**Infrared remote-controlled walking toy robot**

**Who and why**
- For children from about five, bought as a gift from our online shop.
- They want a humanoid that walks, dances, speaks and lights up. Parents want it to work on opening and to survive rough play.

**What it does**
- On a hand remote's command it walks in visible steps, glides, turns on the spot and runs a demonstration.
- It glides at 80 mm/s or more on fresh cells.
- Its head and arms take expressive poses and hold them.
- Eyes, ears and chest light up, and it plays speech and music.
- It is for smooth indoor floors and tables.

**Limits**
- Robot standing, feet level and arms down: 250 mm high, 180 mm wide, 95 mm deep.
- Remote, for a child's hand: 105 x 65 x 45 mm.
- Robot and remote with cells: 550 g.
- The robot runs at 4.5 V and averages 2 W for two hours on ordinary household cells.

**Safety and rough use**
- Toy rules EN 71, EN 62115 and ASTM F963.
- Abuse tests: a twist of 0.45 N m on head or limbs, a pull of 90 N, a push of 110 N.
- Cells are reached only with a tool, and no fastener comes loose.
- Holding or pushing the robot while it drives must not break it.
- It works after ten drops from 0.8 m in its mailing carton.

**Business**
- 200,000 sets a year.
- Factory cost under 9 dollars a set, packed, without cells.
- The maker is a general toy firm with the usual regional suppliers: sewing, die casting, printing, electronics assembly, plastics moulding and blowing, turned and pressed metal, rubber goods, springs, painting and cartons.

## Design

**What the child and the floor ask**

Two watts for two hours at 4.5 V is 0.44 A and 0.89 Ah. An AAA alkaline cell gives roughly 0.6 Ah at that current and an AA about 1.5 Ah, so the robot takes three AA cells. Side by side at 14.8 mm pitch they are 44 mm wide, which puts them in the torso, not the legs.

I allow 0.4 kg for the robot, about 4 N. The abuse tests are far harsher: 110 N pressed on the torso puts 55 N through each leg, and 0.45 N m may be twisted into any joint.

**Stepping without lifting a foot**

A true biped must bring its weight over one foot. With feet 35 mm off the middle and a mass centre at half of the 250 mm limit, that is a lean of atan(35/125) = 16° at every step, and a second mechanism to make it. A wheeled base under fixed legs is cheapest, but doesn't walk.

So the shoes drive. One foot rolls ahead while the other holds, and the legs swing ±8° at hip and ankle, 51 mm apart. Each step moves the torso 2 x 51 x sin 8° = 14.2 mm. Both feet together glide; against each other they spin the robot.

Hip and ankle are free hinges, so on their own the torso would fall over. A parallel link in each leg, 9.3 mm behind both axes, keeps the torso square to the sole. A rocker in the pelvis has a fork on a pin from each leg, and sends one leg back as the other goes forward. The same pins meet the edges of their windows at ±8°. They sit 14 mm from the hip axis, so the twist test loads one with 0.45/0.014 = 32 N.

Each foot stands on two tyres under the heel and a roller under the toe. Three points stand without rocking. The axle is 22 mm behind the ankle, so with the mass centre 110 mm up, over the ankles, the robot tips back only past 11°.

**A drive that fits in a shoe**

A 20 mm wheel covers 62.8 mm a turn, so 80 mm/s needs 76 rpm. A 130-size brushed motor turns at about 8,500 rpm under light load on 4.5 V. Spur pairs of 12 to 26 teeth alone would need six stages, and would let the standing foot roll. A single-start worm on a 20-tooth wheel and two such pairs give 20 x (26/12)² = 93.9 to 1: 90 rpm, or 95 mm/s. The worm's lead angle is 5.7°, so it locks at any friction above 0.1 and is the brake.

At 0.72 mN m from the motor and an assumed efficiency of 0.37, the axle gets 0.72 x 93.9 x 0.37 = 25 mN m, or 2.5 N at the tyres of each foot. The tyres carry 56% of the weight and grip with about 1.6 N in all at a friction of 0.7, so grip is the limit and not the motors.

A locking worm has a price: if a child twists a wheel with 0.45 N m, the output tooth sees 69 N, near 140 MPa, and acetal breaks. A slip clutch on the axle prevents that. Its spring is compressed 1.8 mm at 3.14 N/mm, 5.7 N, on six ridges with 50° flanks at a mean radius of 3.85 mm. At friction 0.25 it begins to slip at 5.7 x tan 64° x 3.85 = 45 mN m, with about 14 MPa in the tooth.

**Posed by hand**

Motors for neck and arms would repeat motor, gears and driver at each axis. The cost aim rules them out. Neck, shoulder swing and arm lift turn by hand against squeezed rubber rings, through ±30°, ±60° and 50°. A 30 g arm with its weight 50 mm from the axis needs 15 mN m; I expect 30 to 45 mN m from the rings, still to be tested. Friction also lets a limb yield in a drop. Moulded stops protect the wires and are there for the twist test, which loads each with at most 0.45/0.009 = 50 N.

**Shells that open on the joints' own axes**

At 200,000 sets a year steel moulds pay for themselves, and the shells are ABS, 1.5 mm thick: tough, glossy, paintable and easily cemented. Head, torso and arms split into front and rear, so the neck and swing axes lie in the seam and their bearings are moulded as half bores, without slides. Legs and shoes split into inner and outer halves, because the ankle's trunnions point sideways.

Snap joints would save screws, but could spring open in the pull and drop tests and crack when opened for repair. Tapping screws of 2.3 x 8 mm in moulded bosses close the shells.

Gears, links, rocker and hip carriers are acetal, which runs well on ABS and steel. The hollow hip carrier bears 55 N about 5.9 mm outside the middle of the torso wall: 325 N mm, which even on the 107 mm³ of its open channel is only 3 MPa. A sideways pull of 90 N at the shoe, about 67 mm below the hip axis, is far harsher: 6,000 N mm, or 56 MPa if the carrier takes it alone, close to acetal's yield. Bearings are plain bores; ball bearings would add cost for no need here.

**Cells, light, sound and wires**

The cell bay is moulded into the rear torso, with the 42 x 32 mm board in front of it. The door hooks in at the bottom and has one captive screw. Coil springs press the cells, so short and long ones both make contact.

The receiver sits behind a forehead window of black polycarbonate that passes infrared. The speaker is in the back of the head. Seven thin leads run through the hollow neck, with a loop of slack, and two through each hip carrier to the motor. Each motor has a resettable fuse. Moves are timed, without encoders, again for cost.

**The remote**

Two AA cells side by side need 29.6 mm. The rounded shell round them, with its pads, makes the grip about 44 mm wide, to be tried in children's hands. One silicone mat with five carbon contacts replaces five switches.

**Assembly and service**

The worm goes on the motor and the clutch on the axle; gears, motor and parallel link then close into a gear case, and the case into a shoe. The leg closes round shoe and hip carrier, with the motor's plug passed through the carrier. Both carriers are screwed to the rear torso, the rocker goes on, head and arms are laid in their half bearings, and the front closes over everything. Six screws open it again. Cemented lenses aren't serviceable.

**Check against the brief**

- Walk, glide and turn: the layout gives all three; whether it walks straight, without turning about the standing foot, is to be tested. The demonstration has its own key. Glide speed: 95 mm/s by calculation on fresh cells, to be tested. It falls to about 70 mm/s at 1.1 V a cell.
- Poses: range given; holding to be tested.
- Lights, speech and music: lamps for eyes, ears and chest and the speaker are in the model; the board's sound chip and its recordings aren't yet.
- Robot size: met standing, about 220 x 160 x 84 mm; in mid-stride the feet spread to about 98 mm. Remote: met, about 95 x 59 x 40 mm over emitter, ears and keys.
- Mass: 430 g estimated for the set, or about 490 g if the robot reaches the 0.4 kg I allow; to be weighed.
- 4.5 V: met, with 3 x 1.5 V in series. Two hours at 2 W: to be tested.
- Tool-only cells, captive fastener: met as drawn. A screw holds each door, and its 2.3 mm thread can't pass back through the door's 1.9 mm hole. Whether doors and screws stay tight through drops and abuse is to be tested.
- Held or pushed while driving: on the floor the tyres skid first; if the robot is pressed down or a wheel is held, the clutch slips. To be tested for wear.
- Twist, pull and push: the pull is not yet met at the arms, raised or lowered, nor shown at the legs; the rest is to be tested. The worst place worked out so far is the arm. A 90 N pull up at the hand with the arm fully raised has about 49 mm of lever. With a 4 mm stem in a plain 1.5 mm wall it would press the slot's end with about 65 MPa, well over the yield of ABS, about 40 MPa. So pads inside the drum lengthen both ends of the slot to about 4 mm, and the link's stem is 6 mm thick: 90 x 49/9 = 490 N on 24 mm², or 20 MPa. A pull down, 18 mm outside the lift axis, gives 180 N and 7.5 MPa. An inward pull on a lowered arm, swung forward, does the same as the pull up at the slot's lower end. It acts 42 mm below the slot and bends the stem, 9 mm wide, with 90 x 42 = 3,780 N mm. At 4 mm thick that would be 70 MPa, and acetal yields at about 65 MPa; at 6 mm it is 47 MPa. What still fails is the lift pivot and the link's fixing in the arm. The pivot gets about 490 - 90 = 400 N; if half of it goes to the rear shell, the 1 mm of stub in its socket bears about 47 MPa. The peg beside the arm's upper screw gets about 90 x 38/10.3 = 330 N from the inward pull if the link's shield takes no share and, free at its rear end, bends at about 80 MPa. Before release the pivot needs longer seats or a steel pin, and the peg a hold at both ends, in both shoulders. How they fit into drum and arm has to be worked out, and the model doesn't have them yet. At a leg, a forward pull on the shoe puts about 90 x 51/14 = 330 N on the hip pin at its stop, ten times the twist test's load. The pin's root, and the carrier with its seat, must be calculated for the pull before release, and thickened if they fail.
- Carton drops and the toy standards: to be tested.
- 200,000 a year: moulded and bought parts suit it. With 42 tapping screws and a hand-soldered head harness, assembly is the load.
- Cost: not costed; parts, assembly and packing have to be added up against the 9 dollars before release. Hand-posed joints, brushed motors, plain bearings, timed moves and the key mat serve it.

I accept two weak spots. The soles clear the floor by only 1.3 mm, so carpet stops the robot. And without encoders, a 5% difference between motors bends its path to a radius of about 70/0.05 = 1,400 mm, which the child corrects with the keys.

design.py (build123d, millimetres) builds the pieces and their assembly, and ends with product, the parts list, where each made piece names the folder of its shop programs. Its other words: bodies: what moves as one, the first standing still; joins: how the copies of a body hold; joints: a tree, each at 0 in the pose drawn; stops: copies that meet at the end of a range; loops: pins that close a linkage; couples: gears, screws, belts and cables; rolls: how it runs on the floor; springs: their two ends; cables: drawn only; order: each copy with the way it comes from, and how far; show: about six seconds of the product at work; set: formed after fitting; along: threaded on before the wire is fixed; beside: lies by the product; bends: pressed aside as the other moves; yearly: how many are made in a year; spec: the ratings, loads, sizes and flows of such a product; drives: what moves each axis. Part 1 of 3:

FILE: design.py
"""Infrared walking and dancing toy robot with its remote control.

Each shell is drawn on its parting plane: x across, y the height above the floor, z the way the mould opens.
Side 1 is the front half of head, torso, arms and remote, and the outer half of a leg. Left is the robot's own left.

It walks by driving its feet in turn: one foot rolls ahead while the other's worm holds it, and the legs swing at hip and ankle.
A link in each leg keeps the sole parallel to the torso, and a rocker in the pelvis sends one leg back as the other goes forward.
Both feet together glide; against each other they spin it. Head and arms are posed by hand.
"""
import math
from bisect import bisect
from functools import cache
from itertools import accumulate

from build123d import *


# Mouldings
WALL = 1.5
RIB = 1.1
DRAFT = 1.0
RIB_DRAFT, POST_DRAFT = 0.6, 0.9
PLAY = 0.1  # round an insert in its window
LIP = WALL / 2  # height and width of the lip between two shells
FAR = 50  # beyond every shell

# Screwed joints between shells, for tapping screws 2.3 x 8
SCREW_D, SCREW_L = 2.3, 8
PILOT_D, CLEAR_D, BOSS_D, WELL_D, WELL_TUBE_D = 1.8, 2.7, 4.8, 5.2, 7.6
SPIGOT, STUB_D = 1.0, 4.4  # the end of a boss, which enters the opposite well

# Axes
NECK_RANGE, SWING_RANGE, LIFT_RANGE, HIP_RANGE = 30, 60, 50, 8
HEAD_Y = 177
SWING_Y = 127
LIFT_X, LIFT_Y = 47, 124
HIP_Y, LEG_X = 77, 35
WHEEL_R = 10

# Head: a barrel about x. Rows are (x, radius).
HEAD_BARREL = [(0, 39), (12, 38), (24, 34.9), (35, 29.8)]
EAR_RIM_R, EAR_RIM_X, EAR_FACE_X = 27.6, 37.5, 49.3
BROW_RISE = 1.7
BROW = [(0, 185), (9, 185.2), (15.5, 186.4), (20, 190), (22.8, 196), (25, 202), (26.5, 208), (27, 222, 0)]
BROW_REAR = [(0, 203), (12, 203.5), (22, 205.5), (26.3, 210), (27, 222, 0)]
FOREHEAD = [(0, 201), (6.5, 201.8), (11, 204.8), (13.3, 209.5), (14, 215), (14.2, 222, 0)]
CROWN = [(0, -21), (5.5, -18), (9.3, -10), (10.5, 0), (9.3, 10), (5.5, 18), (0, 21)]  # in plan
CROWN_RISE = 1.7
EYE_X, EYE_Y, EYE_R, EYE_DOME, EYE_SUNK = 21.3, 170.5, 9, 4.3, 1.6
EAR_R, EAR_RING_X, EAR_BOSS_R, EAR_BOSS_X = 19.5, 51.7, 10.5, 53.7

# Torso. Rows are (y, x0, x1, front, back, fullness)
TORSO = [(56.5, -16, 16, 16, 13, 2.3), (65, -24, 24, 23, 18.5, 2.5), (72, -29.5, 29.5, 27, 22, 2.8), (80, -34, 34, 28.8, 24.5, 3),
         (90, -36.5, 36.5, 29.3, 26, 3), (99, -37.5, 37.5, 30, 26.5, 3), (110, -39.3, 39.3, 30.3, 27, 3), (120, -39, 39, 29.3, 26.5, 3),
         (128, -36.7, 36.7, 27, 25, 3), (137.7, -33.5, 33.5, 24.5, 23, 3)]
TORSO_ENDS = ((3.5, "dome"), (5, "flat"))
PELVIS_X, NOTCH_Y = 27, 89
APRON_RISE = 1.7
APRON = [(0, 85), (9, 85.8), (16.5, 88.3), (23.5, 91, 0), (24, 76.5, 0), (12.5, 67.5, 0), (0, 66.3)]
NAME_PLATE = [(0, 83.3), (7, 83.9), (13.6, 85.7, 0), (14.2, 79, 0), (9, 73.3, 0), (0, 72.8)]
BELT = [(0, 88.4), (9, 89.2), (15.7, 91.7), (22.2, 94.8), (30, 96.3), (45, 96, 0), (45, 86, 0), (20, 86, 0), (10, 82, 0)]
BELT_REAR = [(45, 96, 0), (45, 86, 0)]
SIDE_PANEL = [(26.5, 142, 0), (23, 134.5), (23.3, 131), (27.5, 127.8), (31, 122), (32.8, 112), (34, 107.3), (37, 106.2), (46, 106, 0), (46, 142, 0)]
CHEST_LENS = [(0, 111.6), (6.7, 112.8), (11.5, 116.7), (14.5, 122.7), (17.8, 125.8), (22.3, 126.6), (27, 123.8), (29.3, 118), (29.9, 112.8),
              (28.5, 109), (23.6, 105), (18.7, 99.2), (13.6, 94.7), (7, 92.3), (0, 91.8)]
CHEST_RISE, CHEST_SUNK, CHEST_PEGS, CHEST_PEG_D = 0.9, 1.2, [(18, 110), (-18, 110)], 2
COLLAR = [(0, 126.8), (8, 127.6), (12.3, 129.2), (14.2, 131, 0), (12.6, 133.6), (12.6, 136), (13.5, 142, 0)]
COLLAR_TOP = [(23.5, -2, 0), (21.5, 9), (17, 17), (11, 22, 0)]  # in plan
TORSO_DOTS = [(16.4, 134.4, 3), (18.7, 130.5, 3), (19.6, 76, 4.6)]  # x, y, diameter

# Shoulder: a hood about the swing axis, (x, radius), over a drum about the lift axis
HOOD = [(31, 10.2), (35, 11.9), (41, 13.6), (47, 14.9), (53, 15.6), (61, 15.5)]
HOOD_EDGE = [(27, 122.5, 0), (39, 121.5), (46, 119.3), (52.8, 116.2, 0), (56.5, 121), (58.6, 128), (59.3, 137), (59, 146, 0), (27, 146, 0)]
HOOD_DOTS = [(40.6, 125.6, 3.4), (45.3, 124.5, 3.4), (50.3, 122.5, 3.4)]
KNUCKLE_R, KNUCKLE_DEPTH = 12, 10.8

# Arm and hand
FOREARM = [(89.5, 54.3, 76, 10.5, 10.5, 2.5), (97, 51, 78.4, 12, 12, 2.4), (104, 49.5, 79, 12.6, 12.6, 2.4), (110, 49, 77.4, 12.4, 12.4, 2.4),
           (116, 48.7, 74.5, 11.6, 11.6, 2.3), (122, 49, 70, 10, 10, 2.2), (130.5, 50, 65.5, 8, 8, 2.2)]
FOREARM_ENDS = ((3, "flat"), (5, "dome"))
ARM_PLATE = [(53, 116, 0), (53.3, 104), (55.5, 98.6), (61, 96.5), (70, 95.8), (85, 96.3, 0), (85, 136, 0), (53, 136, 0)]
ARM_STRIPE = [(57.5, 100.2, 0.8), (67, 100, 20), (75.3, 101.3, 1.5), (75, 109.2, 1.5), (66, 105.2, 20), (57.5, 103, 0.8)]
PALM = [(65.5, 57.5, 71.5, 9.5, 9.5, 2.6), (75, 53, 74.3, 10.5, 10.5, 2.6), (80, 51.7, 75.3, 10.6, 10.6, 2.5), (85, 53.3, 75.3, 9.8, 9.8, 2.4),
        (89, 56, 74.6, 8.5, 8.5, 2.3), (93, 58, 73.5, 7.3, 7.3, 2.3)]
PALM_ENDS = ((5, "dome"), None)
THUMB = ((56, 77.8), (50.8, 72.3), 2.9, 1.5)  # root, tip and their radii
FINGER = ((64.5, 69.3), (57.4, 64), 2.4, 1.6)
FINGER_PITCH = 5.4
HAND_BACK = [(-7.2, 70.5, 1.5), (7.2, 70.5, 1.5), (7.8, 87.3, 1.5), (-7.8, 87.3, 1.5)]  # seen from the side
HAND_BACK_RISE = 1.5

# Leg: x runs from toe to heel, front is the outer side
BELL = [(9, -29.5, 29.5, 24.2, 24.2, 2.2), (20, -29, 29, 24.3, 24.3, 2.2), (28, -27.6, 27.6, 23.8, 23.8, 2.2), (36, -24.9, 24.9, 22.5, 22, 2.2),
        (44, -21.4, 21.4, 20, 18.8, 2.2), (52, -17.3, 17.3, 15.8, 14, 2.2), (57, -13.5, 13.5, 11.8, 9.8, 2.2)]
THIGH = [(48, -16.8, 16.8, 15, 14.2, 2.3), (54, -16.8, 16.8, 15, 13.4, 2.3), (60, -16.4, 16.4, 14.6, 10.8, 2.3), (65, -15.3, 15.3, 13.3, 8.6, 2.3), (70, -12.5, 12.5, 10.3, 6.3, 2.3)]
BALL = [(62, -16.5, 16.5, 13.4, 13.4, 2.2), (75, -16.6, 16.6, 13.5, 13.5, 2.2), (87.7, -16.5, 16.5, 13.4, 13.4, 2.2)]
BALL_ENDS = ((12, "dome"), (12, "dome"))
HIP_FACE = 7.6  # the flat inner side of the hip ball
ARCH = [(9.5, 11.5, 0), (12.6, 18), (16.8, 25), (21.6, 31.2), (26.6, 36.6), (35, 44, 0)]
CUFF = [(4, 8, 0), (7.6, 20), (12, 29), (16.8, 36.5), (22.3, 44), (30, 52, 0), (44, 44, 0), (44, 8, 0)]
SHIN_PLATE = [(-6.5, 24, 0), (-7.5, 38, 3), (-4.5, 47.5, 2), (4.5, 47.5, 2), (7.5, 38, 3), (6.5, 24, 0)]
THIGH_PAD = [(-7.5, 53.5, 2), (-7, 64.3, 2), (7, 64.3, 2), (7.5, 53.5, 2)]
SHIN_MARKS = [(-13, 43), (-11.3, 38.6), (13, 43), (11.3, 38.6)]
ANKLE_Y, ANKLE_R, ANKLE_Z = 26, 8.5, 25.6
HIP_SCREW_X, HIP_BARREL_D, HIP_WASHER_D = -14, 8.6, 6.6

# Shoe
SHOE = [(1.3, -40, 40.5, 19.4, 19.4, 3), (7, -41, 41.5, 19.8, 19.8, 3), (13, -40.6, 41, 19.8, 19.8, 3), (19, -38.5, 39, 19.2, 19.2, 2.8),
        (25, -33.3, 33.6, 16.9, 16.9, 2.5), (29.5, -26.3, 26.6, 14.4, 14.4, 2.3), (33.4, -21, 21.3, 13, 13, 2.3)]
SHOE_ENDS = ((2.6, "flat"), (2.6, "flat"))
TOE_CAP = [(-48, 12, 0), (-32, 13.8), (-18.5, 18.3, 0), (-23.3, 24.5), (-31, 33, 0), (-48, 33, 0)]
TOE_BORDER = 1.6
WELT = [(-FAR, 3.6, 0), (-24, 3.6, 0), (-22.5, 5.2, 0), (22.5, 5.2, 0), (24, 3.6, 0), (FAR, 3.6, 0), (FAR, 7, 0), (-FAR, 7, 0)]

# Remote
GRIP = [(0, -18.3, 18.3, 13.5, 15, 3.2), (12, -20, 20, 14.8, 15.6, 3.1), (26, -21.2, 21.2, 15.5, 15.8, 3), (40, -20.3, 20.3, 15.4, 15.8, 3),
        (51, -18.7, 18.7, 14.6, 15.4, 3), (60, -18.2, 18.2, 13.8, 14.8, 3)]
GRIP_ENDS = ((4, "flat"), None)
KEY_HEAD = [(48, -20, 20, 15.4, 14.4, 2.8), (58, -24, 24, 17, 15.4, 3), (64, -26.4, 26.4, 17.8, 15.8, 3), (70, -27.2, 27.2, 18, 16, 3),
            (77, -26.3, 26.3, 17.5, 16.6, 3), (83, -23.8, 23.8, 15.8, 16.2, 2.9), (91.5, -20, 20, 13.3, 14.2, 2.6)]
KEY_HEAD_ENDS = ((4.5, "dome"), (5, "dome"))
KEY_Y, DEMO_Y, DEMO_D, DEMO_TOP, LAMP_Y = 67.5, 40, 8.6, 16.8, 83.5
KEY_PLATE = [(0, 80.3), (10, 79.7), (18, 75.8), (21.8, 67.5), (18, 59.2), (10, 55.3), (0, 54.7)]
SIDE_KEY = [(8.4, -8.6, 0), (8.4, 8.6, 0), (13.5, 6.6), (17, 3.2), (18.2, 0), (17, -3.2), (13.5, -6.6)]
UP_KEY = [(-6.5, 2.6, 0), (-4.6, 10, 0), (4.6, 10, 0), (6.5, 2.6, 0), (3.9, 2.2, 0), (0, 4.6), (-3.9, 2.2, 0)]
GRIP_PAD = [(27, 6.5, 0), (17, 7.5), (11.8, 15), (9.7, 26), (11.5, 37), (17, 46), (27, 50, 0)]
GRIP_GROOVES = [(14, 14.2), (21, 12.3), (28, 12), (35, 13.8)]  # y, and x of the inner end
REMOTE_CAP = [(0, 86.8), (10, 87), (18.5, 88, 0), (18.5, 95, 0)]
REMOTE_EAR = (6.5, 9.5)  # half height and half depth
REMOTE_AT, REMOTE_TURN, REMOTE_LEAN = (-69.2, -50.42, 3.33), 5, 17
REMOTE_HEEL = (0, 4, -11)

# Bought parts
CELL_D, CELL_L = 14.3, 50.3  # AA, IEC R6
LED_D, LAMP_D = 5, 3
RING_CORD = 1.5  # friction rings; each is squeezed by a sixth to a fifth
DOOR_SCREW_L, WAIST_D, WAIST_L = 12, 1.6, 6.9  # captive: its thread cannot pass back through the door's hole
MOTOR_D, MOTOR_FLATS, MOTOR_L, MOTOR_NOSE, MOTOR_SHAFT = 20.1, 15.1, 25, 6.1, 9  # 130 size
PIN_D, GEAR_PIN_L, ROLLER_PIN_L = 2, 12, 20
SPEAKER_D, SPEAKER_H = 28, 5
SWITCH_L, SWITCH_W, SWITCH_H, SWITCH_TRAVEL, SWITCH_PITCH = 12.8, 6.7, 6.5, 2.2, 4.7  # SS-12D10
LEVER_W, LEVER_L = 3.9, 7
RECEIVER = (6, 6, 3)
BOARD_SCREW_D, BOARD_SCREW_L, HIP_SCREW_D, HIP_SCREW_L = 2, 7, 2.6, 10
BOARD_T = 1.6

# Inside the head. Screws are (x, y, level of the boss's end).
HEAD_SCREWS = [(x, y, 12) for x in (27, -27) for y in (HEAD_Y + 20, HEAD_Y - 21)]
BULKHEAD_X, BULKHEAD_T = 43.9, 1.3  # carries the ear's lamp and backs its flange
EAR_FOOT = BULKHEAD_X + BULKHEAD_T + 0.3
SPEAKER_Z = -33.3
RECEIVER_AT = (0, 204, 16)
NECK_PAD_Y = 141.8
LEDGE_X, LEDGE_Y, LEDGE_Z = 11.95, 211, 8  # the crown lens stands on two ledges of the rear shell
NECK_Y, NECK_R, NECK_RING = 123.5, 8.3, 12  # the bearing's middle, the tube, the ring's bore

# Bearings between two shells: a rib with a half bore, a grooved journal with a friction ring, and a lug on the flange
NECK_RIB, SWING_RIB, LEAD_IN = 2.4, 3.2, 0.35  # the half bores flare at the seam, so that they do not nip the rings
RING_GROOVE, JOURNAL, BORE, FLANGE_T, LUG_W = 1.8, 1.05, 1.25, 3, 7  # journal and bore: above the groove's floor
LUG_LENGTH, LUG_TOUCH = 5.2, 4  # the lug's end, and where it meets its stop, beyond the groove's floor
NECK_STOP_T, SWING_STOP_T = 2.4, 3.2
LUG_FROM, LUG_TO = 0.35, FLANGE_T - 0.1  # the lug's faces, behind the rib
SWING_X, SWING_RING = 29, 10
SADDLE = (35.8, 38.9, 122.4)  # from x, to x, up to y: a land under the hood, which lies in the socket as the shoulder's second bearing
SOCKET = [(35, 12.15), (38.5, 13.12, 0), (39.3, 13.95, 0), (47, 16, 0)]  # x, radius; it flares to clear the dots
SHOULDER_DOWEL, DOWEL_D = (38, 130.3), 1.8
LIFT_RING, LINK_T, LINK_HUB, LINK_STEM, LINK_ANGLE = 4.5, 4, 6.4, 9, -40
STEM_T, STEM_END = 6, 16  # the link's stem is thicker than its tail, up to so far from the lift axis
LIFT = (LIFT_X, LIFT_Y)
LIFT_SCREW = [(*LIFT, -LINK_HUB / 2)]
RING_SEAT, RING_ROOM = LINK_HUB / 2 - SPIGOT, 0.8 * RING_CORD  # the floor of the link's recess, and the room over it
ARM_SEAT_R = 13.7

# Inside the torso
TORSO_SCREWS = [(way * x, y, meet) for way in (1, -1) for x, y, meet in ((19.5, 130.2, 9), (30.5, 98, 7), (12.3, 63.8, 5))]
MAIN_BOARD = (42, 32, 102, -4)  # wide, high, y of its middle, z of its back
MAIN_BOARD_HOLES = [(-17.5, -12.5), (17.5, 12.5)]
SOCKETS = {"J1": (-9.5, -12, 2), "J2": (16, -12.6, 1.5), "J3": (8.3, -12.6, 1.5), "J4": (4.5, 12.6, 2)}  # on the main board: x, y and pitch of JST PH or ZH
SWITCH_Y, SWITCH_Z = 63, -11.5

# Battery bays: cells upright, a door with toes and one captive screw
CELL_PITCH, BAY_L, BAY_DEEP, DOOR_T, TOE_W, DOOR_SLIDE = 14.8, 55.8, 14.8, 1.5, 3.6, 2.1
# Contacts are (x, at the top, cells)
TORSO_BAY = dict(cells=3, y=70, back=27.6, toes=(CELL_PITCH / 2, -CELL_PITCH / 2), block=[(21, 66, 3), (25, 70, 3), (25, 128.7, 3), (7, 135.3, 3)],
                 contacts=[(-CELL_PITCH, 1, 1), (CELL_PITCH, 0, 1), (-CELL_PITCH / 2, 0, 2), (CELL_PITCH / 2, 1, 2)])
REMOTE_BAY = dict(cells=2, y=6, back=16.4, toes=(0,), block=[(17.5, 2.2, 3), (17.5, 65.2, 4), (7, 71.7, 4)],
                  contacts=[(-CELL_PITCH / 2, 0, 1), (CELL_PITCH / 2, 0, 1), (0, 1, 2)])
CELL_AXIS = CELL_D / 2 + 0.03  # above the bay's floor
CONTACT_T, CONTACT_W, CONTACT_H, DIMPLE_D, DIMPLE_H = 0.3, 8.4, 11.4, 2.6, 0.6
TAG_W, TAG_ROOT, TAG_L, TAG_HOLE, TAG_ANGLE = 3, WALL + 0.05, 2.9, 1.5, 35  # it passes through the floor, and is bent over behind it
RAIL_GAP, RAIL_T, RAIL_LAP = CONTACT_T + 0.15, 0.95, 0.75  # the rails also keep a reversed cell off the plus contact
# Coil springs. At the minus pole: 1.75 N/mm, which presses a cell of 49.2 with 3.5 N and one of 50.5 with 5.8 N; closed solid it bears 820 MPa, and takes no set
CELL_SPRING = dict(wire=0.5, outer=5, active_coils=4, free_length=7.4, fitted_length=round(BAY_L - CELL_L - 2 * CONTACT_T - DIMPLE_H, 2))

# Inside the arm
ARM_SCREWS = [(64.5, 113, -LINK_T / 2 - SPIGOT), (64, 80, -SPIGOT)]
LINK_PEG = (57.5, 105.5)  # a hollow peg beside the upper screw
HAND_PEG_Y, HAND_PEG_D = 79, 3

# Inside leg and shoe
LEG_SCREWS = [(x, 40.5, -SPIGOT) for x in (16, -16)]
SHOE_SCREWS = [(x, 8.5, -SPIGOT) for x in (36.5, -34.7)]
ANKLE_STEP = 20.3  # the shoulder of the shoe's trunnion
ROLLER_R, ROLLER_L = 4, 10
ROLLER = (-27.5, ROLLER_R)  # each foot stands on this roller and on two tyres under its heel, so the tyres always bear

# The walking linkage
HIP_D, HIP_BORE, HIP_SQUARE = 13, 6, 9.4  # the carrier's journal, its bore, which passes the motor's plug, and its shank
CARRIER_X, CARRIER_SCREW_X, CHANNEL_X = 10.5, 14.5, 23.7  # in the torso: the shank's end, its screw, and where its open side begins
ROD_X, ROD_T, ROD_EYE, ROD_STUD_D = 9.3, 3.6, 4.8, 3.9  # the parallel link lies so far behind hip and ankle
ROD_PIN = (ROD_X, ANKLE_Y)
CRANK_Z, ARM_EYE = (ROD_T / 2 + 0.2, 4.4), 6.2  # the faces of the carrier's flange and arm, and the arm's end
HIP_PIN_D, HIP_PIN_X = 5.5, 17.5  # the hip barrel runs on into the pelvis as a pin, and ends there
HIP_PIN_RISE = -HIP_SCREW_X * math.sin(math.radians(HIP_RANGE))
ROCKER_X, ROCKER_Z, ROCKER_LEAF = 19.5, (11.5, 16), 2  # its forks, its faces, and the thickness of its arms
ROCKER_RATIO = math.degrees(math.atan(HIP_PIN_RISE / ROCKER_X)) / HIP_RANGE
STEP = 2 * (HIP_Y - ANKLE_Y) * math.sin(math.radians(HIP_RANGE))  # how far the torso goes in one step

# Drive in each foot: worm 1:20, then twice 12:26, and a slip clutch
MODULE, WORM_WHEEL, PINION, SPUR, PINION_SHIFT = 0.5, 20, 12, 26, 0.3
WORM_PITCH_D, WORM_L, WORM_GAP, WORM_LEAD = 5, 8, 2.2, math.pi * MODULE
SPUR_CENTRES = MODULE * (PINION + SPUR) / 2 + 0.1
MOTOR_X, MOTOR_Y = -0.3, 17.2  # its front face; it lies in the toe
AXLE = (22, WHEEL_R)
FIRST = (7, MOTOR_Y - (WORM_PITCH_D + MODULE * WORM_WHEEL) / 2 - 0.05)
FIRST_WAY = math.degrees(math.atan2(FIRST[1] - AXLE[1], FIRST[0] - AXLE[0])) % 360
SECOND_WAY = FIRST_WAY - math.degrees(math.acos(math.dist(AXLE, FIRST) / 2 / SPUR_CENTRES))
SECOND = (AXLE[0] + SPUR_CENTRES * math.cos(math.radians(SECOND_WAY)), AXLE[1] + SPUR_CENTRES * math.sin(math.radians(SECOND_WAY)))
FIRST_Z, SECOND_Z, OUTPUT_Z = (-1.5, 1.5, 5.3), (5.3, 3.5, -1.9), (-1.5, 2)  # the faces of each gear, along its pin
GEAR_PIN_Z = -5.1
CASE_WALL, CASE_DEEP, CASE_FLANGE = 1.2, 6.1, 1.5
CHAMBER = [(1, 4.1, 5), (29.2, 2.3, 7), (29.2, 13.6, 7), (16.8, 23, 7), (12.4, 23, 7), (8.2, 20.6, 2), (1, 20.6, 1)]
CASE_PLATE = [(-21.6, 3.3, 2), (5, 3.3, 0), (20, 10, 0), (29, 12.5, 0), (33.5, 17, 2), (33.2, 22.3, 2), (18, 23, 0), (6.3, 20, 0), (6.3, 27, 2), (-1, 27, 0), (-1, 12, 0), (-21.6, 12, 0)]
CASE_SCREWS, CASE_BOSSES = [(-6, 5.9), (3.7, 24.5)], [(-8.3, -3.7, 3.6, 9.2), (0.3, 6, 21, 26.8)]
CASE_DOWELS, CASE_MOUNTS, MOUNT_D = [(-12.5, 5.9), (26, 20.3)], [(-19, 5), (31, 19.8)], 3
AXLE_L, AXLE_END, COLLAR_D, COLLAR_T = 26, CASE_DEEP - 0.2, 4.2, 0.8  # the dog's hub and the axle's collar end at AXLE_END
# The spring presses the output gear on six ridges of the dog with 5.7 N. They slip at about 0.045 N m, where the teeth bear 14 MPa and the motor still runs
DOG_R, DOG_T, DOG_TEETH, DOG_RISE, DOG_FLANK, SPRING_SEAT = 5, 1.3, 6, 0.5, 50, 0.6
CLUTCH_SPRING = dict(wire=0.5, outer=COLLAR_D, active_coils=4, free_length=6.3, fitted_length=round(AXLE_END - COLLAR_T - SPRING_SEAT, 2))
AXLE_KNURLS = [(0.6 - AXLE_L / 2, -CASE_DEEP - 1.9), (0.4 - AXLE_END, OUTPUT_Z[0] - 0.6), (CASE_DEEP + 1.9, AXLE_L / 2 - 0.6)]  # under the wheels and, deeper, the dog
AXLE_BORE, WORM_BORE = PIN_D - 0.03, PIN_D - 0.05  # pressed on the knurls of axle and motor shaft
WHEEL_W, WHEEL_Z, RIM_R = 5.4, 13.2, 8.2

# Inside the remote
REMOTE_SCREWS = [(x, 80.5, -SPIGOT) for x in (17.3, -17.3)]
FLOOR_SCREW_Y = 14  # the third screw, under the cells
REMOTE_BOARD = [(12, 33, 2), (15, 50, 2), (18, 61, 2), (18, 73.5, 2), (13, 76.5, 1), (12.5, 86, 2)]
REMOTE_BOARD_Z, REMOTE_BOARD_HOLES = 6, [(0, 50.5), (8.6, 82), (-8.6, 82)]
SUPPLY_PADS, EMITTER_PADS = (11, 52), (3.8, 80.6)  # for the leads, one of each on either side
HORN_X, HORN_W, HORN_Y = REMOTE_BOARD_HOLES[1][0] + BOSS_D / 2 + 0.3, 2.5, 84  # the mat's two horns flank the board's upper posts
MAT = [(7, 34, 3), (7, 55, 3), (17, 61, 3), (17, 73.5, 3), (HORN_X + HORN_W, 76.5, 2), (HORN_X + HORN_W, HORN_Y, 1), (HORN_X, HORN_Y, 1), (HORN_X, 79.2, 2.5)]
KEY_FOOT, KEY_FLANGE, KEY_TRAVEL = 11.6, 1.2, 1.0
KEY_STOP = REMOTE_BOARD_Z + BOARD_T + 1 + KEY_TRAVEL
PILL_D, PILL_T, PILL_Z = 2.5, 0.5, REMOTE_BOARD_Z + BOARD_T + 0.7  # a pill meets the board after 0.7 of its key's travel
SIDE_KEY_X, UP_KEY_Y = 12.4, 7.2  # where each presses its dome
KEY_SPOTS = [(SIDE_KEY_X, KEY_Y), (-SIDE_KEY_X, KEY_Y), (0, KEY_Y + UP_KEY_Y), (0, KEY_Y - UP_KEY_Y), (0, DEMO_Y)]
LAMP_Z, EMITTER_Y = 9.7, 86.4
CRADLE_W, CRADLE_T, CRADLE_Z = LED_D + 1.1, 1.9, -0.9  # the emitter's cradle: between its cheeks, its floor, and its edge behind the leads and the lip


# ---------------------------------------------------------------- Sketches and bodies that all mouldings use

BOTTOM, TOP = (Align.CENTER, Align.CENTER, Align.MIN), (Align.CENTER, Align.CENTER, Align.MAX)


def tan(degrees):
    return math.tan(math.radians(degrees))


def polar(radius, degrees, centre=(0, 0)):
    return centre[0] + radius * math.cos(math.radians(degrees)), centre[1] + radius * math.sin(math.radians(degrees))


def both_ways(points):
    """A half outline and its mirror image."""
    return points + [(-p[0], *p[1:]) for p in reversed(points) if p[0]]


def flipped(points):
    return [(-p[0], *p[1:]) for p in points]


def shifted(points, x, y):
    return [(p[0] + x, p[1] + y, *p[2:]) for p in points]


def oblong(x0, x1, y0, y1, radius=0):
    return [(x0, y0, radius), (x1, y0, radius), (x1, y1, radius), (x0, y1, radius)]


def outline(points, grow=0.0, z=0.0):
    """A closed wire, grown outward. It runs smoothly through (x, y); (x, y, r) is a corner of that radius."""
    at = [Vector(p[0], p[1], z) for p in points]
    turn = math.copysign(1, sum(a.X * b.Y - a.Y * b.X for a, b in zip(at, at[1:] + at[:1])))
    ways = [(b - a).normalized() for a, b in zip(at, at[1:] + at[:1])]
    stops = []
    for k, (p, spot) in enumerate(zip(points, at)):
        come, go = ways[k - 1], ways[k]
        mitre = (come + go).cross(Vector(0, 0, turn)) / (1 + come.dot(go))
        spot += mitre * grow
        if len(p) > 2 and p[2]:
            convex = math.copysign(1, come.cross(go).Z * turn)
            radius, half = max(p[2] + convex * grow, 0.15), math.acos(come.dot(go)) / 2
            crest = spot + (go - come).normalized() * radius * (1 / math.cos(half) - 1)
            stops.append((spot - come * radius * math.tan(half), crest, spot + go * radius * math.tan(half)))
        else:
            stops.append((spot,) * (len(p) - 1))
    corners = [k for k, stop in enumerate(stops) if len(stop) > 1]
    if not corners:
        return Wire([Edge.make_spline([stop[0] for stop in stops], periodic=True)])
    edges = []
    for a, b in zip(corners, corners[1:] + [corners[0] + len(stops)]):
        if len(stops[a]) == 3:
            edges.append(Edge.make_three_point_arc(*stops[a]))
        run = [stops[a][-1], *(stops[k % len(stops)][0] for k in range(a + 1, b + 1))]
        edges.append(Edge.make_line(*run) if len(run) == 2 else Edge.make_spline(run))
    return Wire(edges)


def prism(points, z0, z1, grow=0.0, draft=DRAFT, true_at=None):
    """An outline drawn from z0 to z1; it narrows that way by the draft, and has its size at true_at."""
    first = grow + (abs(true_at - z0) * tan(draft) if true_at is not None else 0)
    if not draft:
        return Solid.extrude(Face(outline(points, grow, z0)), (0, 0, z1 - z0))
    return Solid.make_loft([outline(points, first, z0), outline(points, first - abs(z1 - z0) * tan(draft), z1)], ruled=True)


def post(x, y, d, z0, z1, draft=0.0):
    """A round post of diameter d at z0, which narrows toward z1 by the draft."""
    plane, long = Plane((x, y, z0), z_dir=(0, 0, z1 - z0)), abs(z1 - z0)
    return Solid.make_cone(d / 2, d / 2 - long * tan(draft), long, plane) if draft else Solid.make_cylinder(d / 2, long, plane)


def rib(x0, x1, y0, y1, z0, z1):
    """A rib with its free edge at z0, thicker toward its root."""
    return prism(oblong(x0, x1, y0, y1), z0, z1, draft=-RIB_DRAFT)


def spun(points, axis, side, whole=False):
    """A profile in the parting plane, turned half round to that side. Whole, it has its seam on the other side."""
    face = Face(outline(points))
    if (face.center() - axis.position).cross(axis.direction).Z * side > 0:
        axis = Axis(axis.position, -axis.direction)
    return Solid.revolve(face.rotate(axis, -90), 360, axis) if whole else Solid.revolve(face, 180, axis)


def turned(points):
    """A profile of (radius, z), turned about z."""
    return Solid.revolve(Plane.XZ * Face(outline([(*p, 0) if len(p) == 2 else p[:2] if p[2] is None else p for p in points])), 360, Axis.Z)


def along_x(y):
    return Axis((0, y, 0), (1, 0, 0))


def joined(first, *others):
    return first.fuse(*others) if others else first


def common(a, b):
    solids = (a & b).solids()
    return solids[0] if len(solids) == 1 else Compound(solids)


def section(y, x0, x1, depth, n, side, lean, tilt, past):
    """Half a superellipse of fullness n at height y. Its flanks lean in by the draft, and its plane is tilted likewise."""
    x, half, lean = (x0 + x1) / 2, (x1 - x0) / 2, min(lean * depth, 0.3 * (x1 - x0))
    turns = [k * math.pi / 200 for k in range(201)]
    rise = [math.sin(t) ** (2 / n) if 0 < k < 200 else 0 for k, t in enumerate(turns)]
    high = [(depth + past) * r - past for r in rise]
    fine = [(x + (half - lean * r) * math.copysign(abs(math.cos(t)) ** (2 / n), math.cos(t)), y + tilt * h, side * h) for t, r, h in zip(turns, rise, high)]
    run = [0, *accumulate(math.dist(a, b) for a, b in zip(fine, fine[1:]))]
    spots = [(bisect(run, s := run[-1] * k / 12) - 1, s) for k in range(1, 12)]
    points = [fine[0], *(tuple(a + (b - a) * (s - run[i]) / (run[i + 1] - run[i]) for a, b in zip(fine[i], fine[i + 1])) for i, s in spots), fine[-1]]
    ways = [Vector(-lean, way * tilt * depth, way * side * depth).normalized() * (run[-1] / 12) for way in (1, -1)]
    return Wire([Edge.make_spline(points, ways, parameters=list(range(13)), scale=False), Edge.make_line(fine[-1], fine[0])])


def closed_end(row, depth, how):
    """Rows that close an end over that depth, as a dome or as a flat with an edge of that radius."""
    y, x0, x1, deep, n = row
    x, rows = (x0 + x1) / 2, []
    for f in (0.15, 0.3, 0.45, 0.6, 0.7, 0.8, 0.87, 0.93, 0.97):
        keep, edge = (f, 0) if how == "dome" else (1, abs(depth) * (1 - f))
        rows.append((y + depth * (1 - math.sqrt(1 - f * f)), x + (x0 - x) * keep + edge, x + (x1 - x) * keep - edge, deep * keep - edge, n))
    return rows


def even(rows, count):
    """Rows at even steps, on curves that pass through the given ones and never overshoot them."""
    steps = [math.hypot(b[0] - a[0], max(abs(v - u) for u, v in zip(a[1:4], b[1:4]))) for a, b in zip(rows, rows[1:])]
    rates = [[(v - u) / h for u, v in zip(a, b)] for a, b, h in zip(rows, rows[1:], steps)]
    slopes = [rates[0], *([2 * p * q / (p + q) if p * q > 0 else 0 for p, q in zip(a, b)] for a, b in zip(rates, rates[1:])), rates[-1]]
    out = []
    for i in range(count):
        s, k = i * sum(steps) / (count - 1), 0
        while k < len(steps) - 1 and s > steps[k]:
            s, k = s - steps[k], k + 1
        t, h = s / steps[k], steps[k]
        out.append([(1 + 2 * t) * (1 - t) ** 2 * a + t * (1 - t) ** 2 * h * p + t * t * (3 - 2 * t) * b + t * t * (t - 1) * h * q
                    for a, b, p, q in zip(rows[k], rows[k + 1], slopes[k], slopes[k + 1])])
    return out


def body(rows, ends, side, inset=0.0, past=0.0):
    return lofted(tuple(rows), ends, side, round(inset, 3), past)


@cache
def lofted(rows, ends, side, inset, past):
    """The half of a smooth body on that side, lofted upward through its rows. With inset it lies so far under the skin; it reaches past the parting plane by past."""
    rows = [(*r[:3], r[3] if side > 0 else r[4], r[5]) for r in rows]
    near = [(rows[max(k - 1, 0)], rows[min(k + 1, len(rows) - 1)]) for k in range(len(rows))]
    rows = [(r[0], *(r[i] + way * inset * math.hypot(1, (b[i] - a[i]) / (b[0] - a[0])) for i, way in ((1, 1), (2, -1), (3, -1))), r[4]) for r, (a, b) in zip(rows, near)]
    for way, how in zip((1, -1), ends):
        first, *rest = rows[::way]
        first = (first[0] + way * (inset if how else -abs(inset) / 2), *first[1:])
        rows = ((closed_end(first, way * max(how[0] - inset, 1), how[1]) if how else [first]) + rest)[::way]
    rows = even(rows, min(max(round((rows[-1][0] - rows[0][0]) / 3.5), 12), 22))
    near = [(rows[max(k - 1, 0)], rows[min(k + 1, len(rows) - 1)]) for k in range(len(rows))]
    steep = [min(math.hypot(1, max(abs(b[1] - a[1]), abs(b[2] - a[2])) / (b[0] - a[0])), 4) for a, b in near]
    tilts = [tan(1.2) * (1 - 2 * k / (len(rows) - 1)) for k in range(len(rows))]
    return Solid.make_loft([section(*r, side, tan(1.5) * s, t, past) for r, s, t in zip(rows, steep, tilts)])


def pad(skin, points, side, level, grow=0.0, draft=2.0):
    """A raised panel: what an outline cuts from a skin that stands proud. The outline has its size at the level of the skin."""
    return common(skin, prism(points, -3 * side, FAR * side, grow, draft, level * side))


def softened(panel, radius, way=(0, 0, 1)):
    """A panel with the edges of its outer face rounded, but not those on the parting plane."""
    face = max(panel.faces(), key=lambda face: face.area * face.normal_at().dot(Vector(way)))
    return panel.fillet(radius, [edge for edge in face.edges() if way[2] == 0 or abs((edge @ 0.5).Z) > 0.01])


def on_skin(skin, x, y, side):
    """The plane that touches a skin over the point x, y."""
    point, normal = max((hit for face in skin.faces() for hit in face.find_intersection_points(Axis((x, y, 0), (0, 0, 1)))), key=lambda hit: hit[0].Z * side)
    return Plane(point, z_dir=normal if normal.Z * side > 0 else -normal)


def dot(skin, x, y, d, side):
    """A low round stud that stands square on a skin."""
    return Solid.make_cone(d / 2 + 0.9, d / 2 - 0.4, 1.1, on_skin(skin, x, y, side).offset(-0.7))


# ---------------------------------------------------------------- Outer bodies. With inset they give the room inside, or any level of the wall.

def barrel_rows(inset):
    return [(x, HEAD_Y + r - inset * math.hypot(1, x / 62)) for x, r in HEAD_BARREL]


def barrel(side, inset, whole=False):
    """The head's barrel alone."""
    rows = barrel_rows(inset)
    crest = [*flipped(rows[:0:-1]), *rows]
    return spun([(crest[0][0], HEAD_Y, 0), (*crest[0], 0), *crest[1:-1], (*crest[-1], 0), (crest[-1][0], HEAD_Y, 0)], along_x(HEAD_Y), side, whole)


@cache
def head_body(side, inset=0.0, whole=False):
    rows, face = barrel_rows(inset), EAR_FACE_X - inset
    right = [*rows[:-1], (*rows[-1], 0), (EAR_RIM_X - inset / 2, HEAD_Y + EAR_RIM_R - inset, 1.5 + inset), (face - 0.9, HEAD_Y + EAR_RIM_R - 0.7 - inset, 3.2 - inset), (face, HEAD_Y, 0)]
    brow = pad(barrel(side, inset - BROW_RISE, whole), both_ways(BROW if side > 0 else BROW_REAR), side, 30, -inset)
    return joined(spun(both_ways(right), along_x(HEAD_Y), side, whole), brow if inset else softened(brow, 1.3, (0, 0, side)))


def torso_skin(side, inset=0.0, past=0.0):
    return body(TORSO, TORSO_ENDS, side, inset, past)


def hip_notches(side, inset=0.0):
    corner = oblong(PELVIS_X - inset, FAR, 40, NOTCH_Y + inset, 1 + inset)
    return [prism(points, -4 * side, 40 * side, draft=-DRAFT, true_at=0) for points in (corner, flipped(corner))]


@cache
def torso_body(side, inset=0.0, past=0.0):
    swell = pad(torso_skin(side, inset - APRON_RISE, past), both_ways(APRON), side, 30, -inset) if side > 0 else bay_block(TORSO_BAY, inset)
    return joined(torso_skin(side, inset, past), softened(swell, 1.2) if side > 0 and not inset else swell).cut(*hip_notches(side, inset))


def torso_trim(side):
    """Belt, side panels, name plate and dots."""
    belt = pad(torso_skin(side, -0.9), both_ways(BELT if side > 0 else BELT_REAR), side, 28).cut(*hip_notches(side, 0.2))
    trim = [belt, *(pad(torso_skin(side, -0.7), points, side, 20) for points in (SIDE_PANEL, flipped(SIDE_PANEL)))]
    if side > 0:
        trim.append(common(torso_skin(side, -APRON_RISE - 0.9), prism(both_ways(NAME_PLATE), 20, 40, draft=8, true_at=31)))
        trim += [dot(torso_skin(side, -APRON_RISE * (y < NOTCH_Y)), way * x, y, d, side) for x, y, d in TORSO_DOTS for way in (1, -1)]
    return trim


def hood(side, inset, whole=False, start=0.0, end=HOOD[-1][0]):
    rows = [(x, SWING_Y + r - inset) for x, r in HOOD if x <= end]
    rows[0] = (rows[0][0] + start, rows[0][1] + 0.4 * start)
    return spun([(rows[0][0] - 0.2, SWING_Y, 0), (*rows[0], 0), *rows[1:-1], (*rows[-1], 0), (rows[-1][0], SWING_Y, 0)], along_x(SWING_Y), side, whole)


def knuckle(side, inset=0.0, past=0.0):
    r, deep = KNUCKLE_R - inset, (KNUCKLE_DEPTH - inset) * side
    return Pos(LIFT_X, LIFT_Y) * turned([(0, -past * side), (r, -past * side), (r - 0.5, deep, 6 - inset), (0, deep)])


@cache
def shoulder_body(side):
    border, crown = pad(hood(side, 0.5, start=0.3), HOOD_EDGE, side, 14), pad(hood(side, 0), HOOD_EDGE, side, 14, -1.5)
    saddle = pad(hood(side, 0.05, start=0.45), oblong(*SADDLE[:2], 105, SADDLE[2]), side, 11)
    return joined(border, crown, saddle, hood(side, 1.9, start=0.15, end=LIFT_X), knuckle(side), *(dot(hood(side, 0), *place, side) for place in HOOD_DOTS))


def digit(root, tip, r0, r1, side, z=0.0):
    """A tapered finger with round ends; on the parting plane, half of one."""
    long = math.dist(root, tip)
    profile = [(-r0, 0, 0), (-0.7 * r0, 0.7 * r0), (0, r0), (long / 2, (r0 + r1) / 2 + 0.2), (long, r1), (long + 0.7 * r1, 0.7 * r1), (long + r1, 0, 0)]
    return Location((*root, z), math.degrees(math.atan2(tip[1] - root[1], tip[0] - root[0]))) * spun(profile, Axis.X, side, bool(z))


@cache
def arm_body(side, inset=0.0, past=0.0):
    return joined(body(FOREARM, FOREARM_ENDS, side, inset, past), body(PALM, PALM_ENDS, side, inset, past))


def arm_trim(side):
    plate = pad(body(FOREARM, FOREARM_ENDS, side, -0.6), ARM_PLATE, side, 11)
    stripe = common(body(FOREARM, FOREARM_ENDS, side, -1.1), prism(ARM_STRIPE, 3 * side, 16 * side, true_at=11 * side))
    return [plate, stripe, digit(*THUMB, side), digit(*FINGER, side), digit(*FINGER, side, FINGER_PITCH * side)]


def bell(side, inset=0.0, past=0.0):
    return body(BELL, (None, None), side, inset, past)


def arch(side, grow=0.0):
    """What is cut from the bell to clear toe and heel."""
    return prism(both_ways([*ARCH, (FAR, ARCH[-1][1], 0), (FAR, 2, 0)]), -4 * side, 35 * side, grow, -DRAFT, 15 * side)


@cache
def leg_body(side, inset=0.0, past=0.0):
    ball = body(BALL, BALL_ENDS, side, inset, past)
    if side < 0:
        ball = ball.cut(prism(oblong(-30, 30, 55, 95), inset - HIP_FACE, -FAR, draft=0))
    return joined(bell(side, inset, past), body(THIGH, (None, None), side, inset, past), ball)


def slit(x, y):
    way = math.copysign(1, x)
    return [(x - way * 2.2, y + 1.1, 0.5), (x - way * 2.7, y - 0.1, 0.5), (x + way * 2.2, y - 1.9, 0.5), (x + way * 2.7, y - 0.7, 0.5)]


def leg_trim(side):
    """Cuffs, ankle ring and, on the outer half, plates and marks."""
    trim = [pad(bell(side, -0.9), points, side, 18) for points in (CUFF, flipped(CUFF))]
    trim.append(post(0, ANKLE_Y, 2 * ANKLE_R + 5.2, 19 * side, (ANKLE_Z - 0.8) * side, 12))
    if side > 0:
        trim += [common(bell(side, -0.6), prism(SHIN_PLATE, 12, 30, draft=3, true_at=21)), common(body(THIGH, (None, None), side, -0.9), prism(THIGH_PAD, 8, 20, draft=4, true_at=14))]
        trim += [common(bell(side, -0.45), prism(slit(x, y), 8, 28, true_at=17)) for x, y in SHIN_MARKS]
        trim += [post(0, HIP_Y - 1, 9.6, 11.5, 13.9, 10)]
    return trim


def shoe_body(side, inset=0.0, past=0.0):
    return body(SHOE, SHOE_ENDS, side, inset, past)


def ankle(side, inset=0.0):
    """The shoe's trunnion, which turns in the bell and shows there as the ankle disc."""
    foot, step, top, r = -side * (inset > 0), (ANKLE_STEP - inset) * side, (ANKLE_Z - inset) * side, ANKLE_R - inset
    return Pos(0, ANKLE_Y) * turned([(0, foot), (r + 1.6, foot), (r + 1.3, step), (r + 0.1, step), (r, top, 0.6), (0, top)])


def shoe_trim(side):
    """The toe cap with its border, and the stepped welt."""
    return [pad(shoe_body(side, -0.4), TOE_CAP, side, 14), pad(shoe_body(side, -0.8), TOE_CAP, side, 14, -TOE_BORDER), pad(shoe_body(side, -0.45), WELT, side, 18, draft=DRAFT)]


@cache
def remote_body(side, inset=0.0, past=0.0):
    parts = [body(GRIP, GRIP_ENDS, side, inset, past), body(KEY_HEAD, KEY_HEAD_ENDS, side, inset, past)]
    return joined(*parts) if side > 0 else joined(*parts, bay_block(REMOTE_BAY, inset))


def remote_trim(side):
    """Ribbed grips, ears, cap and, in front, the key plate."""
    head = lambda rise: body(KEY_HEAD, KEY_HEAD_ENDS, side, -rise)
    grooves = [prism([(x, y - 1.1, 1), (30, y - 0.4, 0), (30, y + 1.8, 0), (x, y + 1.1, 1)], -side, 20 * side, draft=-RIB_DRAFT, true_at=6 * side) for y, x in GRIP_GROOVES]
    grip = pad(body(GRIP, GRIP_ENDS, side, -0.7), GRIP_PAD, side, 12).cut(*grooves)
    tall, deep = REMOTE_EAR
    oval = Matrix([[1, 0, 0, 0], [0, 1, 0, KEY_Y + 2], [0, 0, deep / tall, 0], [0, 0, 0, 1]])
    ears = [spun([(x0, 0, 0), (x0, r, 0), (x1 - 0.3, r - 0.3, 0.8), (x1, 0, 0)], Axis.X, side).transform_geometry(oval)
            for x0, x1, r in ((24, 27.7, tall), (25, 29.3, tall / 2))]
    trim = [grip, *ears]
    trim += [part.mirror(Plane.YZ) for part in trim] + [pad(head(0.5), both_ways(REMOTE_CAP), side, 10)]
    if side > 0:
        trim.append(common(head(0.7), prism(both_ways(KEY_PLATE), 8, 22, draft=6, true_at=17)))
    return trim


def bay_block(bay, inset=0.0):
    """The flat back that holds a battery bay."""
    return prism(both_ways(bay["block"]), -2, inset - bay["back"], -inset)


# ---------------------------------------------------------------- Features that several shells share


def bosses(screws, side, shoulder=0.0, d=BOSS_D):
    """Screw bosses, to be left standing in a room."""
    return [post(x, y, d, max(meet, shoulder) * side, FAR * side, -POST_DRAFT) for x, y, meet in screws]


def stubs(screws, side, shoulder=0.0):
    """The ends of bosses that reach into the other shell."""
    return [post(x, y, STUB_D - 0.1, meet * side, (shoulder + 0.5) * side, -POST_DRAFT) for x, y, meet in screws if meet < shoulder]


def pilots(screws, side, deep, d=PILOT_D):
    return [post(x, y, d + 0.15, (meet - 1) * side, (meet + deep) * side, POST_DRAFT) for x, y, meet in screws]


def well_tubes(screws, side):
    return [post(x, y, WELL_TUBE_D, max(-meet - SPIGOT, 0) * side, FAR * side, -POST_DRAFT) for x, y, meet in screws]


def well_ends(screws, side):
    """The ends of wells that reach into the other shell."""
    return [post(x, y, WELL_TUBE_D - 0.15, 0.5 * side, (-meet - SPIGOT) * side, POST_DRAFT) for x, y, meet in screws if meet > -SPIGOT]


def wells(screws, side):
    """For each screw: the room for its head, the hole for its shank, and the socket for the opposite boss."""
    return [hole for x, y, meet in screws for hole in (
        post(x, y, WELL_D - 0.3, (WALL - meet) * side, FAR * side, -POST_DRAFT),
        post(x, y, CLEAR_D, (-meet - 0.5) * side, (WALL - meet + 0.5) * side),
        post(x, y, (BOSS_D if meet > 0 else STUB_D) + 0.25, -meet * side, (-meet - SPIGOT - 1) * side))]


def seam_slab(half, z0, z1):
    """The parting face of a front half, given a thickness."""
    return joined(*(Solid.extrude(Pos(0, 0, z0) * face, (0, 0, z1 - z0)) for face in half.faces().filter_by(Plane.XY) if abs(face.center().Z) < 1e-4))


def lip(front):
    return seam_slab(front(1, WALL - LIP + 0.05), -LIP, 0.3)


def rebate(front):
    return seam_slab(front(1, WALL - LIP - 0.05), -LIP - 0.1, 0.5).cut(seam_slab(front(1, WALL + 0.3), -2, 1))


def bore_x(y, d, x0, x1):
    return Solid.make_cylinder(d / 2, abs(x1 - x0), Plane((x0, y, 0), x_dir=(0, 1, 0), z_dir=(x1 - x0, 0, 0)).rotated((30, 0, 0)))


def bore_y(d, y0, y1):
    return Solid.make_cylinder(d / 2, y1 - y0, Plane((0, y0, 0), x_dir=(1, 0, 0), z_dir=(0, 1, 0)).rotated((0, 30, 0)))

def journal(ring, wide):
    """A peg's profile, (radius, length from the bearing's middle), from its shoulder to its flange's end."""
    floor, half, flange = ring / 2, wide / 2 + 0.15, ring / 2 + 2.7
    return [(floor + JOURNAL, half), (floor + JOURNAL, RING_GROOVE / 2 + 0.03), (floor, RING_GROOVE / 2), (floor, -RING_GROOVE / 2), (floor + JOURNAL, -RING_GROOVE / 2 - 0.03),
            (floor + JOURNAL, -half), (flange, -half - 0.1), (flange, -half - FLANGE_T + 0.05), (0, -half - FLANGE_T - 0.1)]


def stop_corner(ring, degrees):
    """Where the flank of a lug that has turned so far meets its stop: along the lug at rest, and off the parting plane."""
    along, across = polar(ring / 2 + LUG_TOUCH, degrees), polar(LUG_W / 2, degrees + 90)
    return along[0] + across[0], along[1] + across[1] + 0.02


def cell_places(bay):
    return [(k - (bay["cells"] - 1) / 2) * CELL_PITCH for k in range(bay["cells"])]


def bay_outline(bay, radius=0.6):
    half = bay["cells"] * CELL_PITCH / 2
    return oblong(-half, half, bay["y"], bay["y"] + BAY_L, radius)


def bay_floor(bay):
    return BAY_DEEP - bay["back"]


def door_screw(bay):
    return 0, bay["y"] + BAY_L + 4.3


def bay_box(bay):
    """The bay's walls and floor, and the boss for the door's screw."""
    y, root, seat = door_screw(bay)[1], 0.8 - bay["back"], -bay["back"] - DOOR_T
    return [prism(bay_outline(bay), bay_floor(bay) + WALL, root, 1.3, -RIB_DRAFT), prism(oblong(-2.2, 2.2, y - 3.8, y + 2.2, 1.5), seat + DOOR_SCREW_L + 1.7, root, draft=-POST_DRAFT),
            prism(oblong(-2.6, 2.6, y - 3.6, y + DOOR_SLIDE + 2.4, 1.5), seat + WAIST_L + 1.2, root, draft=-POST_DRAFT)]


def at_end(bay, points, x, top):
    """An outline that was drawn on the bay's lower end, moved to x on either end."""
    return shifted(plan(points) if top else points, x, bay["y"] + top * BAY_L)


def bay_windows(bay, grow=0.0):
    """The slots for the contacts' tags, and the windows that form the ledges for the door's toes."""
    floor, y0, slot = bay_floor(bay), bay["y"], oblong(-TAG_W / 2 - 0.15, TAG_W / 2 + 0.15, 0, 0.9)
    slots = [prism(at_end(bay, slot, x, top), floor - 0.3 - grow, floor + WALL + 4.5, grow, draft=-RIB_DRAFT) for x in cell_places(bay) for top in (0, 1)]
    toes = [oblong(x - TOE_W / 2 - 0.2, x + TOE_W / 2 + 0.2, y0 - 2.2, y0 + 0.5) for x in bay["toes"]]
    return [*slots, *(prism(toe, WALL - bay["back"] - grow, floor + WALL + 1, grow, -RIB_DRAFT) for toe in toes)]


def bay_rails(bay):
    """Each contact slides down between two grooved rails, which hold it flat on the end wall."""
    floor, rails = bay_floor(bay), []
    for x, top, cells in bay["contacts"]:
        edge = (CONTACT_W + (cells - 1) * CELL_PITCH) / 2 + 0.07
        rail = [(edge, -1, 0), (edge + RAIL_T, -1, 0), (edge + RAIL_T, RAIL_GAP + RAIL_T, 0), (edge - RAIL_LAP, RAIL_GAP + RAIL_T, 0), (edge - RAIL_LAP, RAIL_GAP, 0), (edge, RAIL_GAP, 0)]
        rails += [prism(at_end(bay, points, x, top), floor + 1, floor - CONTACT_H + 1.5, draft=0.5, true_at=floor) for points in (rail, flipped(rail))]
    return rails


def screw_slot(bay, grow=0.0):
    """The loosened screw hangs in it while the door slides off its toes."""
    y, half = door_screw(bay)[1], CLEAR_D / 2
    return prism(oblong(-half, half, y - half, y + DOOR_SLIDE + half, half - 0.15), WAIST_L - DOOR_T + grow - bay["back"], -bay["back"] - 2, grow, -POST_DRAFT)


def bay_hollows(bay):
    """The pocket with its rails and a low rib between cells, its windows and the screw's hole."""
    floor, y0, y1 = bay_floor(bay), bay["y"], bay["y"] + BAY_L
    ribs = [prism(oblong(x - CELL_PITCH / 2 - 0.6, x - CELL_PITCH / 2 + 0.6, y0 + 16, y1 - 10), floor + 1, floor - 4) for x in cell_places(bay)[1:]]
    return [prism(bay_outline(bay), floor, -bay["back"] - 1, draft=-RIB_DRAFT).cut(*ribs, *bay_rails(bay)), *bay_windows(bay), screw_slot(bay),
            *pilots([(*door_screw(bay), WAIST_L - DOOR_T - bay["back"])], 1, DOOR_SCREW_L - WAIST_L + 0.7)]


def upright(solid, y):
    """A solid that was drawn in plan, stood up at height y."""
    return Location((0, y, 0), (-90, 0, 0)) * solid


def plan(points):
    return [(p[0], -p[1], *p[2:]) for p in points]


# ---------------------------------------------------------------- Head

NECK_AXIS = Axis((0, 0, 0), (0, 1, 0))


def neck(side):
    """Half of the neck tube, with its journal, flange and stop lug."""
    points = [(0, 141, 0), (NECK_R, 141, 0), (NECK_R, NECK_Y + NECK_RIB / 2 + 0.25, 0), *((r, NECK_Y + long, 0) for r, long in journal(NECK_RING, NECK_RIB))]
    under = NECK_Y - NECK_RIB / 2
    return [spun(points, NECK_AXIS, side), prism(oblong(NECK_RING / 2, NECK_RING / 2 + LUG_LENGTH, under - LUG_TO, under - LUG_FROM), 0, LUG_W / 2 * side, draft=0)]


def neck_passage(side, grow=0.0):
    wide, narrow = NECK_R - 2.2 + grow, NECK_RING / 2 - 2.2 + grow
    return spun([(0, 143, 0), (wide, 143, 0), (wide, NECK_Y + 4, 0), (narrow, NECK_Y + 2, 0), (narrow, NECK_Y - 5, 0), (0, NECK_Y - 5.2, 0)], NECK_AXIS, side, True)


def eye_plane(way):
    """The seat of an eye lens."""
    return on_skin(barrel(1, 0), way * EYE_X, EYE_Y, 1).offset(-EYE_SUNK)


def eye_lamp(way):
    """Where the flange of an eye's lamp lies."""
    return eye_plane(way).offset(-5).origin - Vector(0, 0, 3.4)


def forehead_window(grow=0.0):
    return prism(both_ways(FOREHEAD), -2, 42, grow, true_at=26)


def crown_window(grow=0.0):
    return upright(prism(both_ways(CROWN), 0, 20, grow, true_at=12), 204)


def ear_holes(grow=0.0):
    return [bore_x(HEAD_Y, 2 * (EAR_R + PLAY + grow), way * (EAR_FOOT + 0.6), way * 53) for way in (1, -1)]


def bulkheads(side):
    """One behind each ear, with a rib that keys its lens, and a pad that spreads the neck's load."""
    walls = [wall for way in (1, -1) for wall in (rib(way * BULKHEAD_X, way * (BULKHEAD_X + BULKHEAD_T), HEAD_Y - 30, HEAD_Y + 30, 0, 30 * side),
                                                  rib(way * (BULKHEAD_X + 0.6), way * EAR_FACE_X, HEAD_Y - RIB / 2, HEAD_Y + RIB / 2, (EAR_R + 0.8) * side, 30 * side))]
    return [*walls, rib(-14, 14, 130, NECK_PAD_Y, 0, 30 * side)]


def crown_ledges():
    """Two deep ribs of the rear shell, tied to its roof, with a ledge under each foot of the crown lens."""
    ribs = [part for way in (1, -1) for part in (rib(way * LEDGE_X, way * (LEDGE_X + 1.2), LEDGE_Y - 7, LEDGE_Y - 0.2, LEDGE_Z, -32), rib(way * (LEDGE_X + 0.15), way * (LEDGE_X + 1.3), LEDGE_Y - 2, 220, -1.2, -32),
                                                 prism(oblong(way * (LEDGE_X - 2.7), way * (LEDGE_X + 0.6), LEDGE_Y - 1.6, LEDGE_Y), LEDGE_Z - 0.1, -26, draft=-RIB_DRAFT, true_at=0))]
    return [common(head_body(-1, WALL - 0.4, True), part) for part in ribs]


def head_hollows(side):
    """What both head shells give up at their seam."""
    return [neck_passage(side), crown_window(), *ear_holes(), *(bore_x(HEAD_Y, LED_D + 0.1, way * (BULKHEAD_X - 1), way * (EAR_FOOT + 0.4)) for way in (1, -1))]


@cache
def make_head_front():
    cups = [eye_plane(way) * turned([(0, -6.4), (4.4, -6.4), (EYE_R + 1.6, -0.9), (EYE_R + 3, 2.5), (0, 2.5)]) for way in (1, -1)]
    sockets = [post(at.X, at.Y, LED_D + 2.6, at.Z, at.Z + 5, -DRAFT) for at in map(eye_lamp, (1, -1))]
    with BuildPart() as shell:
        add([head_body(1), *neck(1), lip(head_body)])
        add(head_body(1, WALL, True).cut(*bulkheads(1), *bosses(HEAD_SCREWS, 1), *cups, *sockets), mode=Mode.SUBTRACT)
        add([*head_hollows(1), forehead_window(), *pilots(HEAD_SCREWS, 1, 12)], mode=Mode.SUBTRACT)
        add([eye_plane(way) * turned([(0, -5), (3.6, -5), (EYE_R - 1.6, 0), (EYE_R + 0.05, 0), (EYE_R + 1.5, 3), (0, 3)]) for way in (1, -1)], mode=Mode.SUBTRACT)  # reflectors and seats
        add([post(at.X, at.Y, LED_D + 0.1, at.Z - 1, at.Z + 7) for at in map(eye_lamp, (1, -1))], mode=Mode.SUBTRACT)
    return shell.part


@cache
def make_head_rear():
    seat = Pos(0, HEAD_Y, SPEAKER_Z) * turned([(SPEAKER_D / 2 + 0.15, 2.5), (SPEAKER_D / 2 + 1.25, 2.5), (SPEAKER_D / 2 + 1.4, -8), (SPEAKER_D / 2 - 1.5, -8), (SPEAKER_D / 2 - 1.3, 0), (SPEAKER_D / 2 + 0.1, 0)])
    vents = [(0, HEAD_Y), *(polar(r, 360 * (k + 0.5) / n, (0, HEAD_Y)) for r, n in ((4.8, 6), (9.4, 12)) for k in range(n))]
    with BuildPart() as shell:
        add([head_body(-1), *neck(-1)])
        add(head_body(-1, WALL, True).cut(*bulkheads(-1), *well_tubes(HEAD_SCREWS, -1), seat), mode=Mode.SUBTRACT)
        add(well_ends(HEAD_SCREWS, -1))
        add(rebate(head_body), mode=Mode.SUBTRACT)
        add([*head_hollows(-1), *wells(HEAD_SCREWS, -1)], mode=Mode.SUBTRACT)
        add([post(x, y, 2.8, -34, -FAR) for x, y in vents], mode=Mode.SUBTRACT)
        add(crown_ledges())
    return shell.part


def brow_skin(inset, whole=False):
    return barrel(1, inset - BROW_RISE, whole)


@cache
def make_forehead_window():
    """It comes from inside, and its flange lies behind the wall."""
    (x, y, z), (wide, high, _) = RECEIVER_AT, RECEIVER
    with BuildPart() as pane:
        add([common(brow_skin(0.2), forehead_window(-PLAY)), common(brow_skin(WALL + 0.03), forehead_window(1.4))])
        add(brow_skin(WALL + 1.2, True), mode=Mode.SUBTRACT)
        add(common(brow_skin(WALL - 0.05, True), forehead_window(-1.5)), mode=Mode.SUBTRACT)
        add(common(brow_skin(0.9), prism(oblong(-wide / 2 - 1.15, wide / 2 + 1.15, y - 2, y + 2), z, 40, draft=-RIB_DRAFT)).cut(
            prism(oblong(-wide / 2 - 0.05, wide / 2 + 0.05, y - 5, y + 5), z - 1, 40, draft=RIB_DRAFT / 3)))  # cheeks for the receiver
        add([crown_window(), prism(oblong(-20, 20, 200, 225), -3, 0.1, draft=0)], mode=Mode.SUBTRACT)
    return pane.part
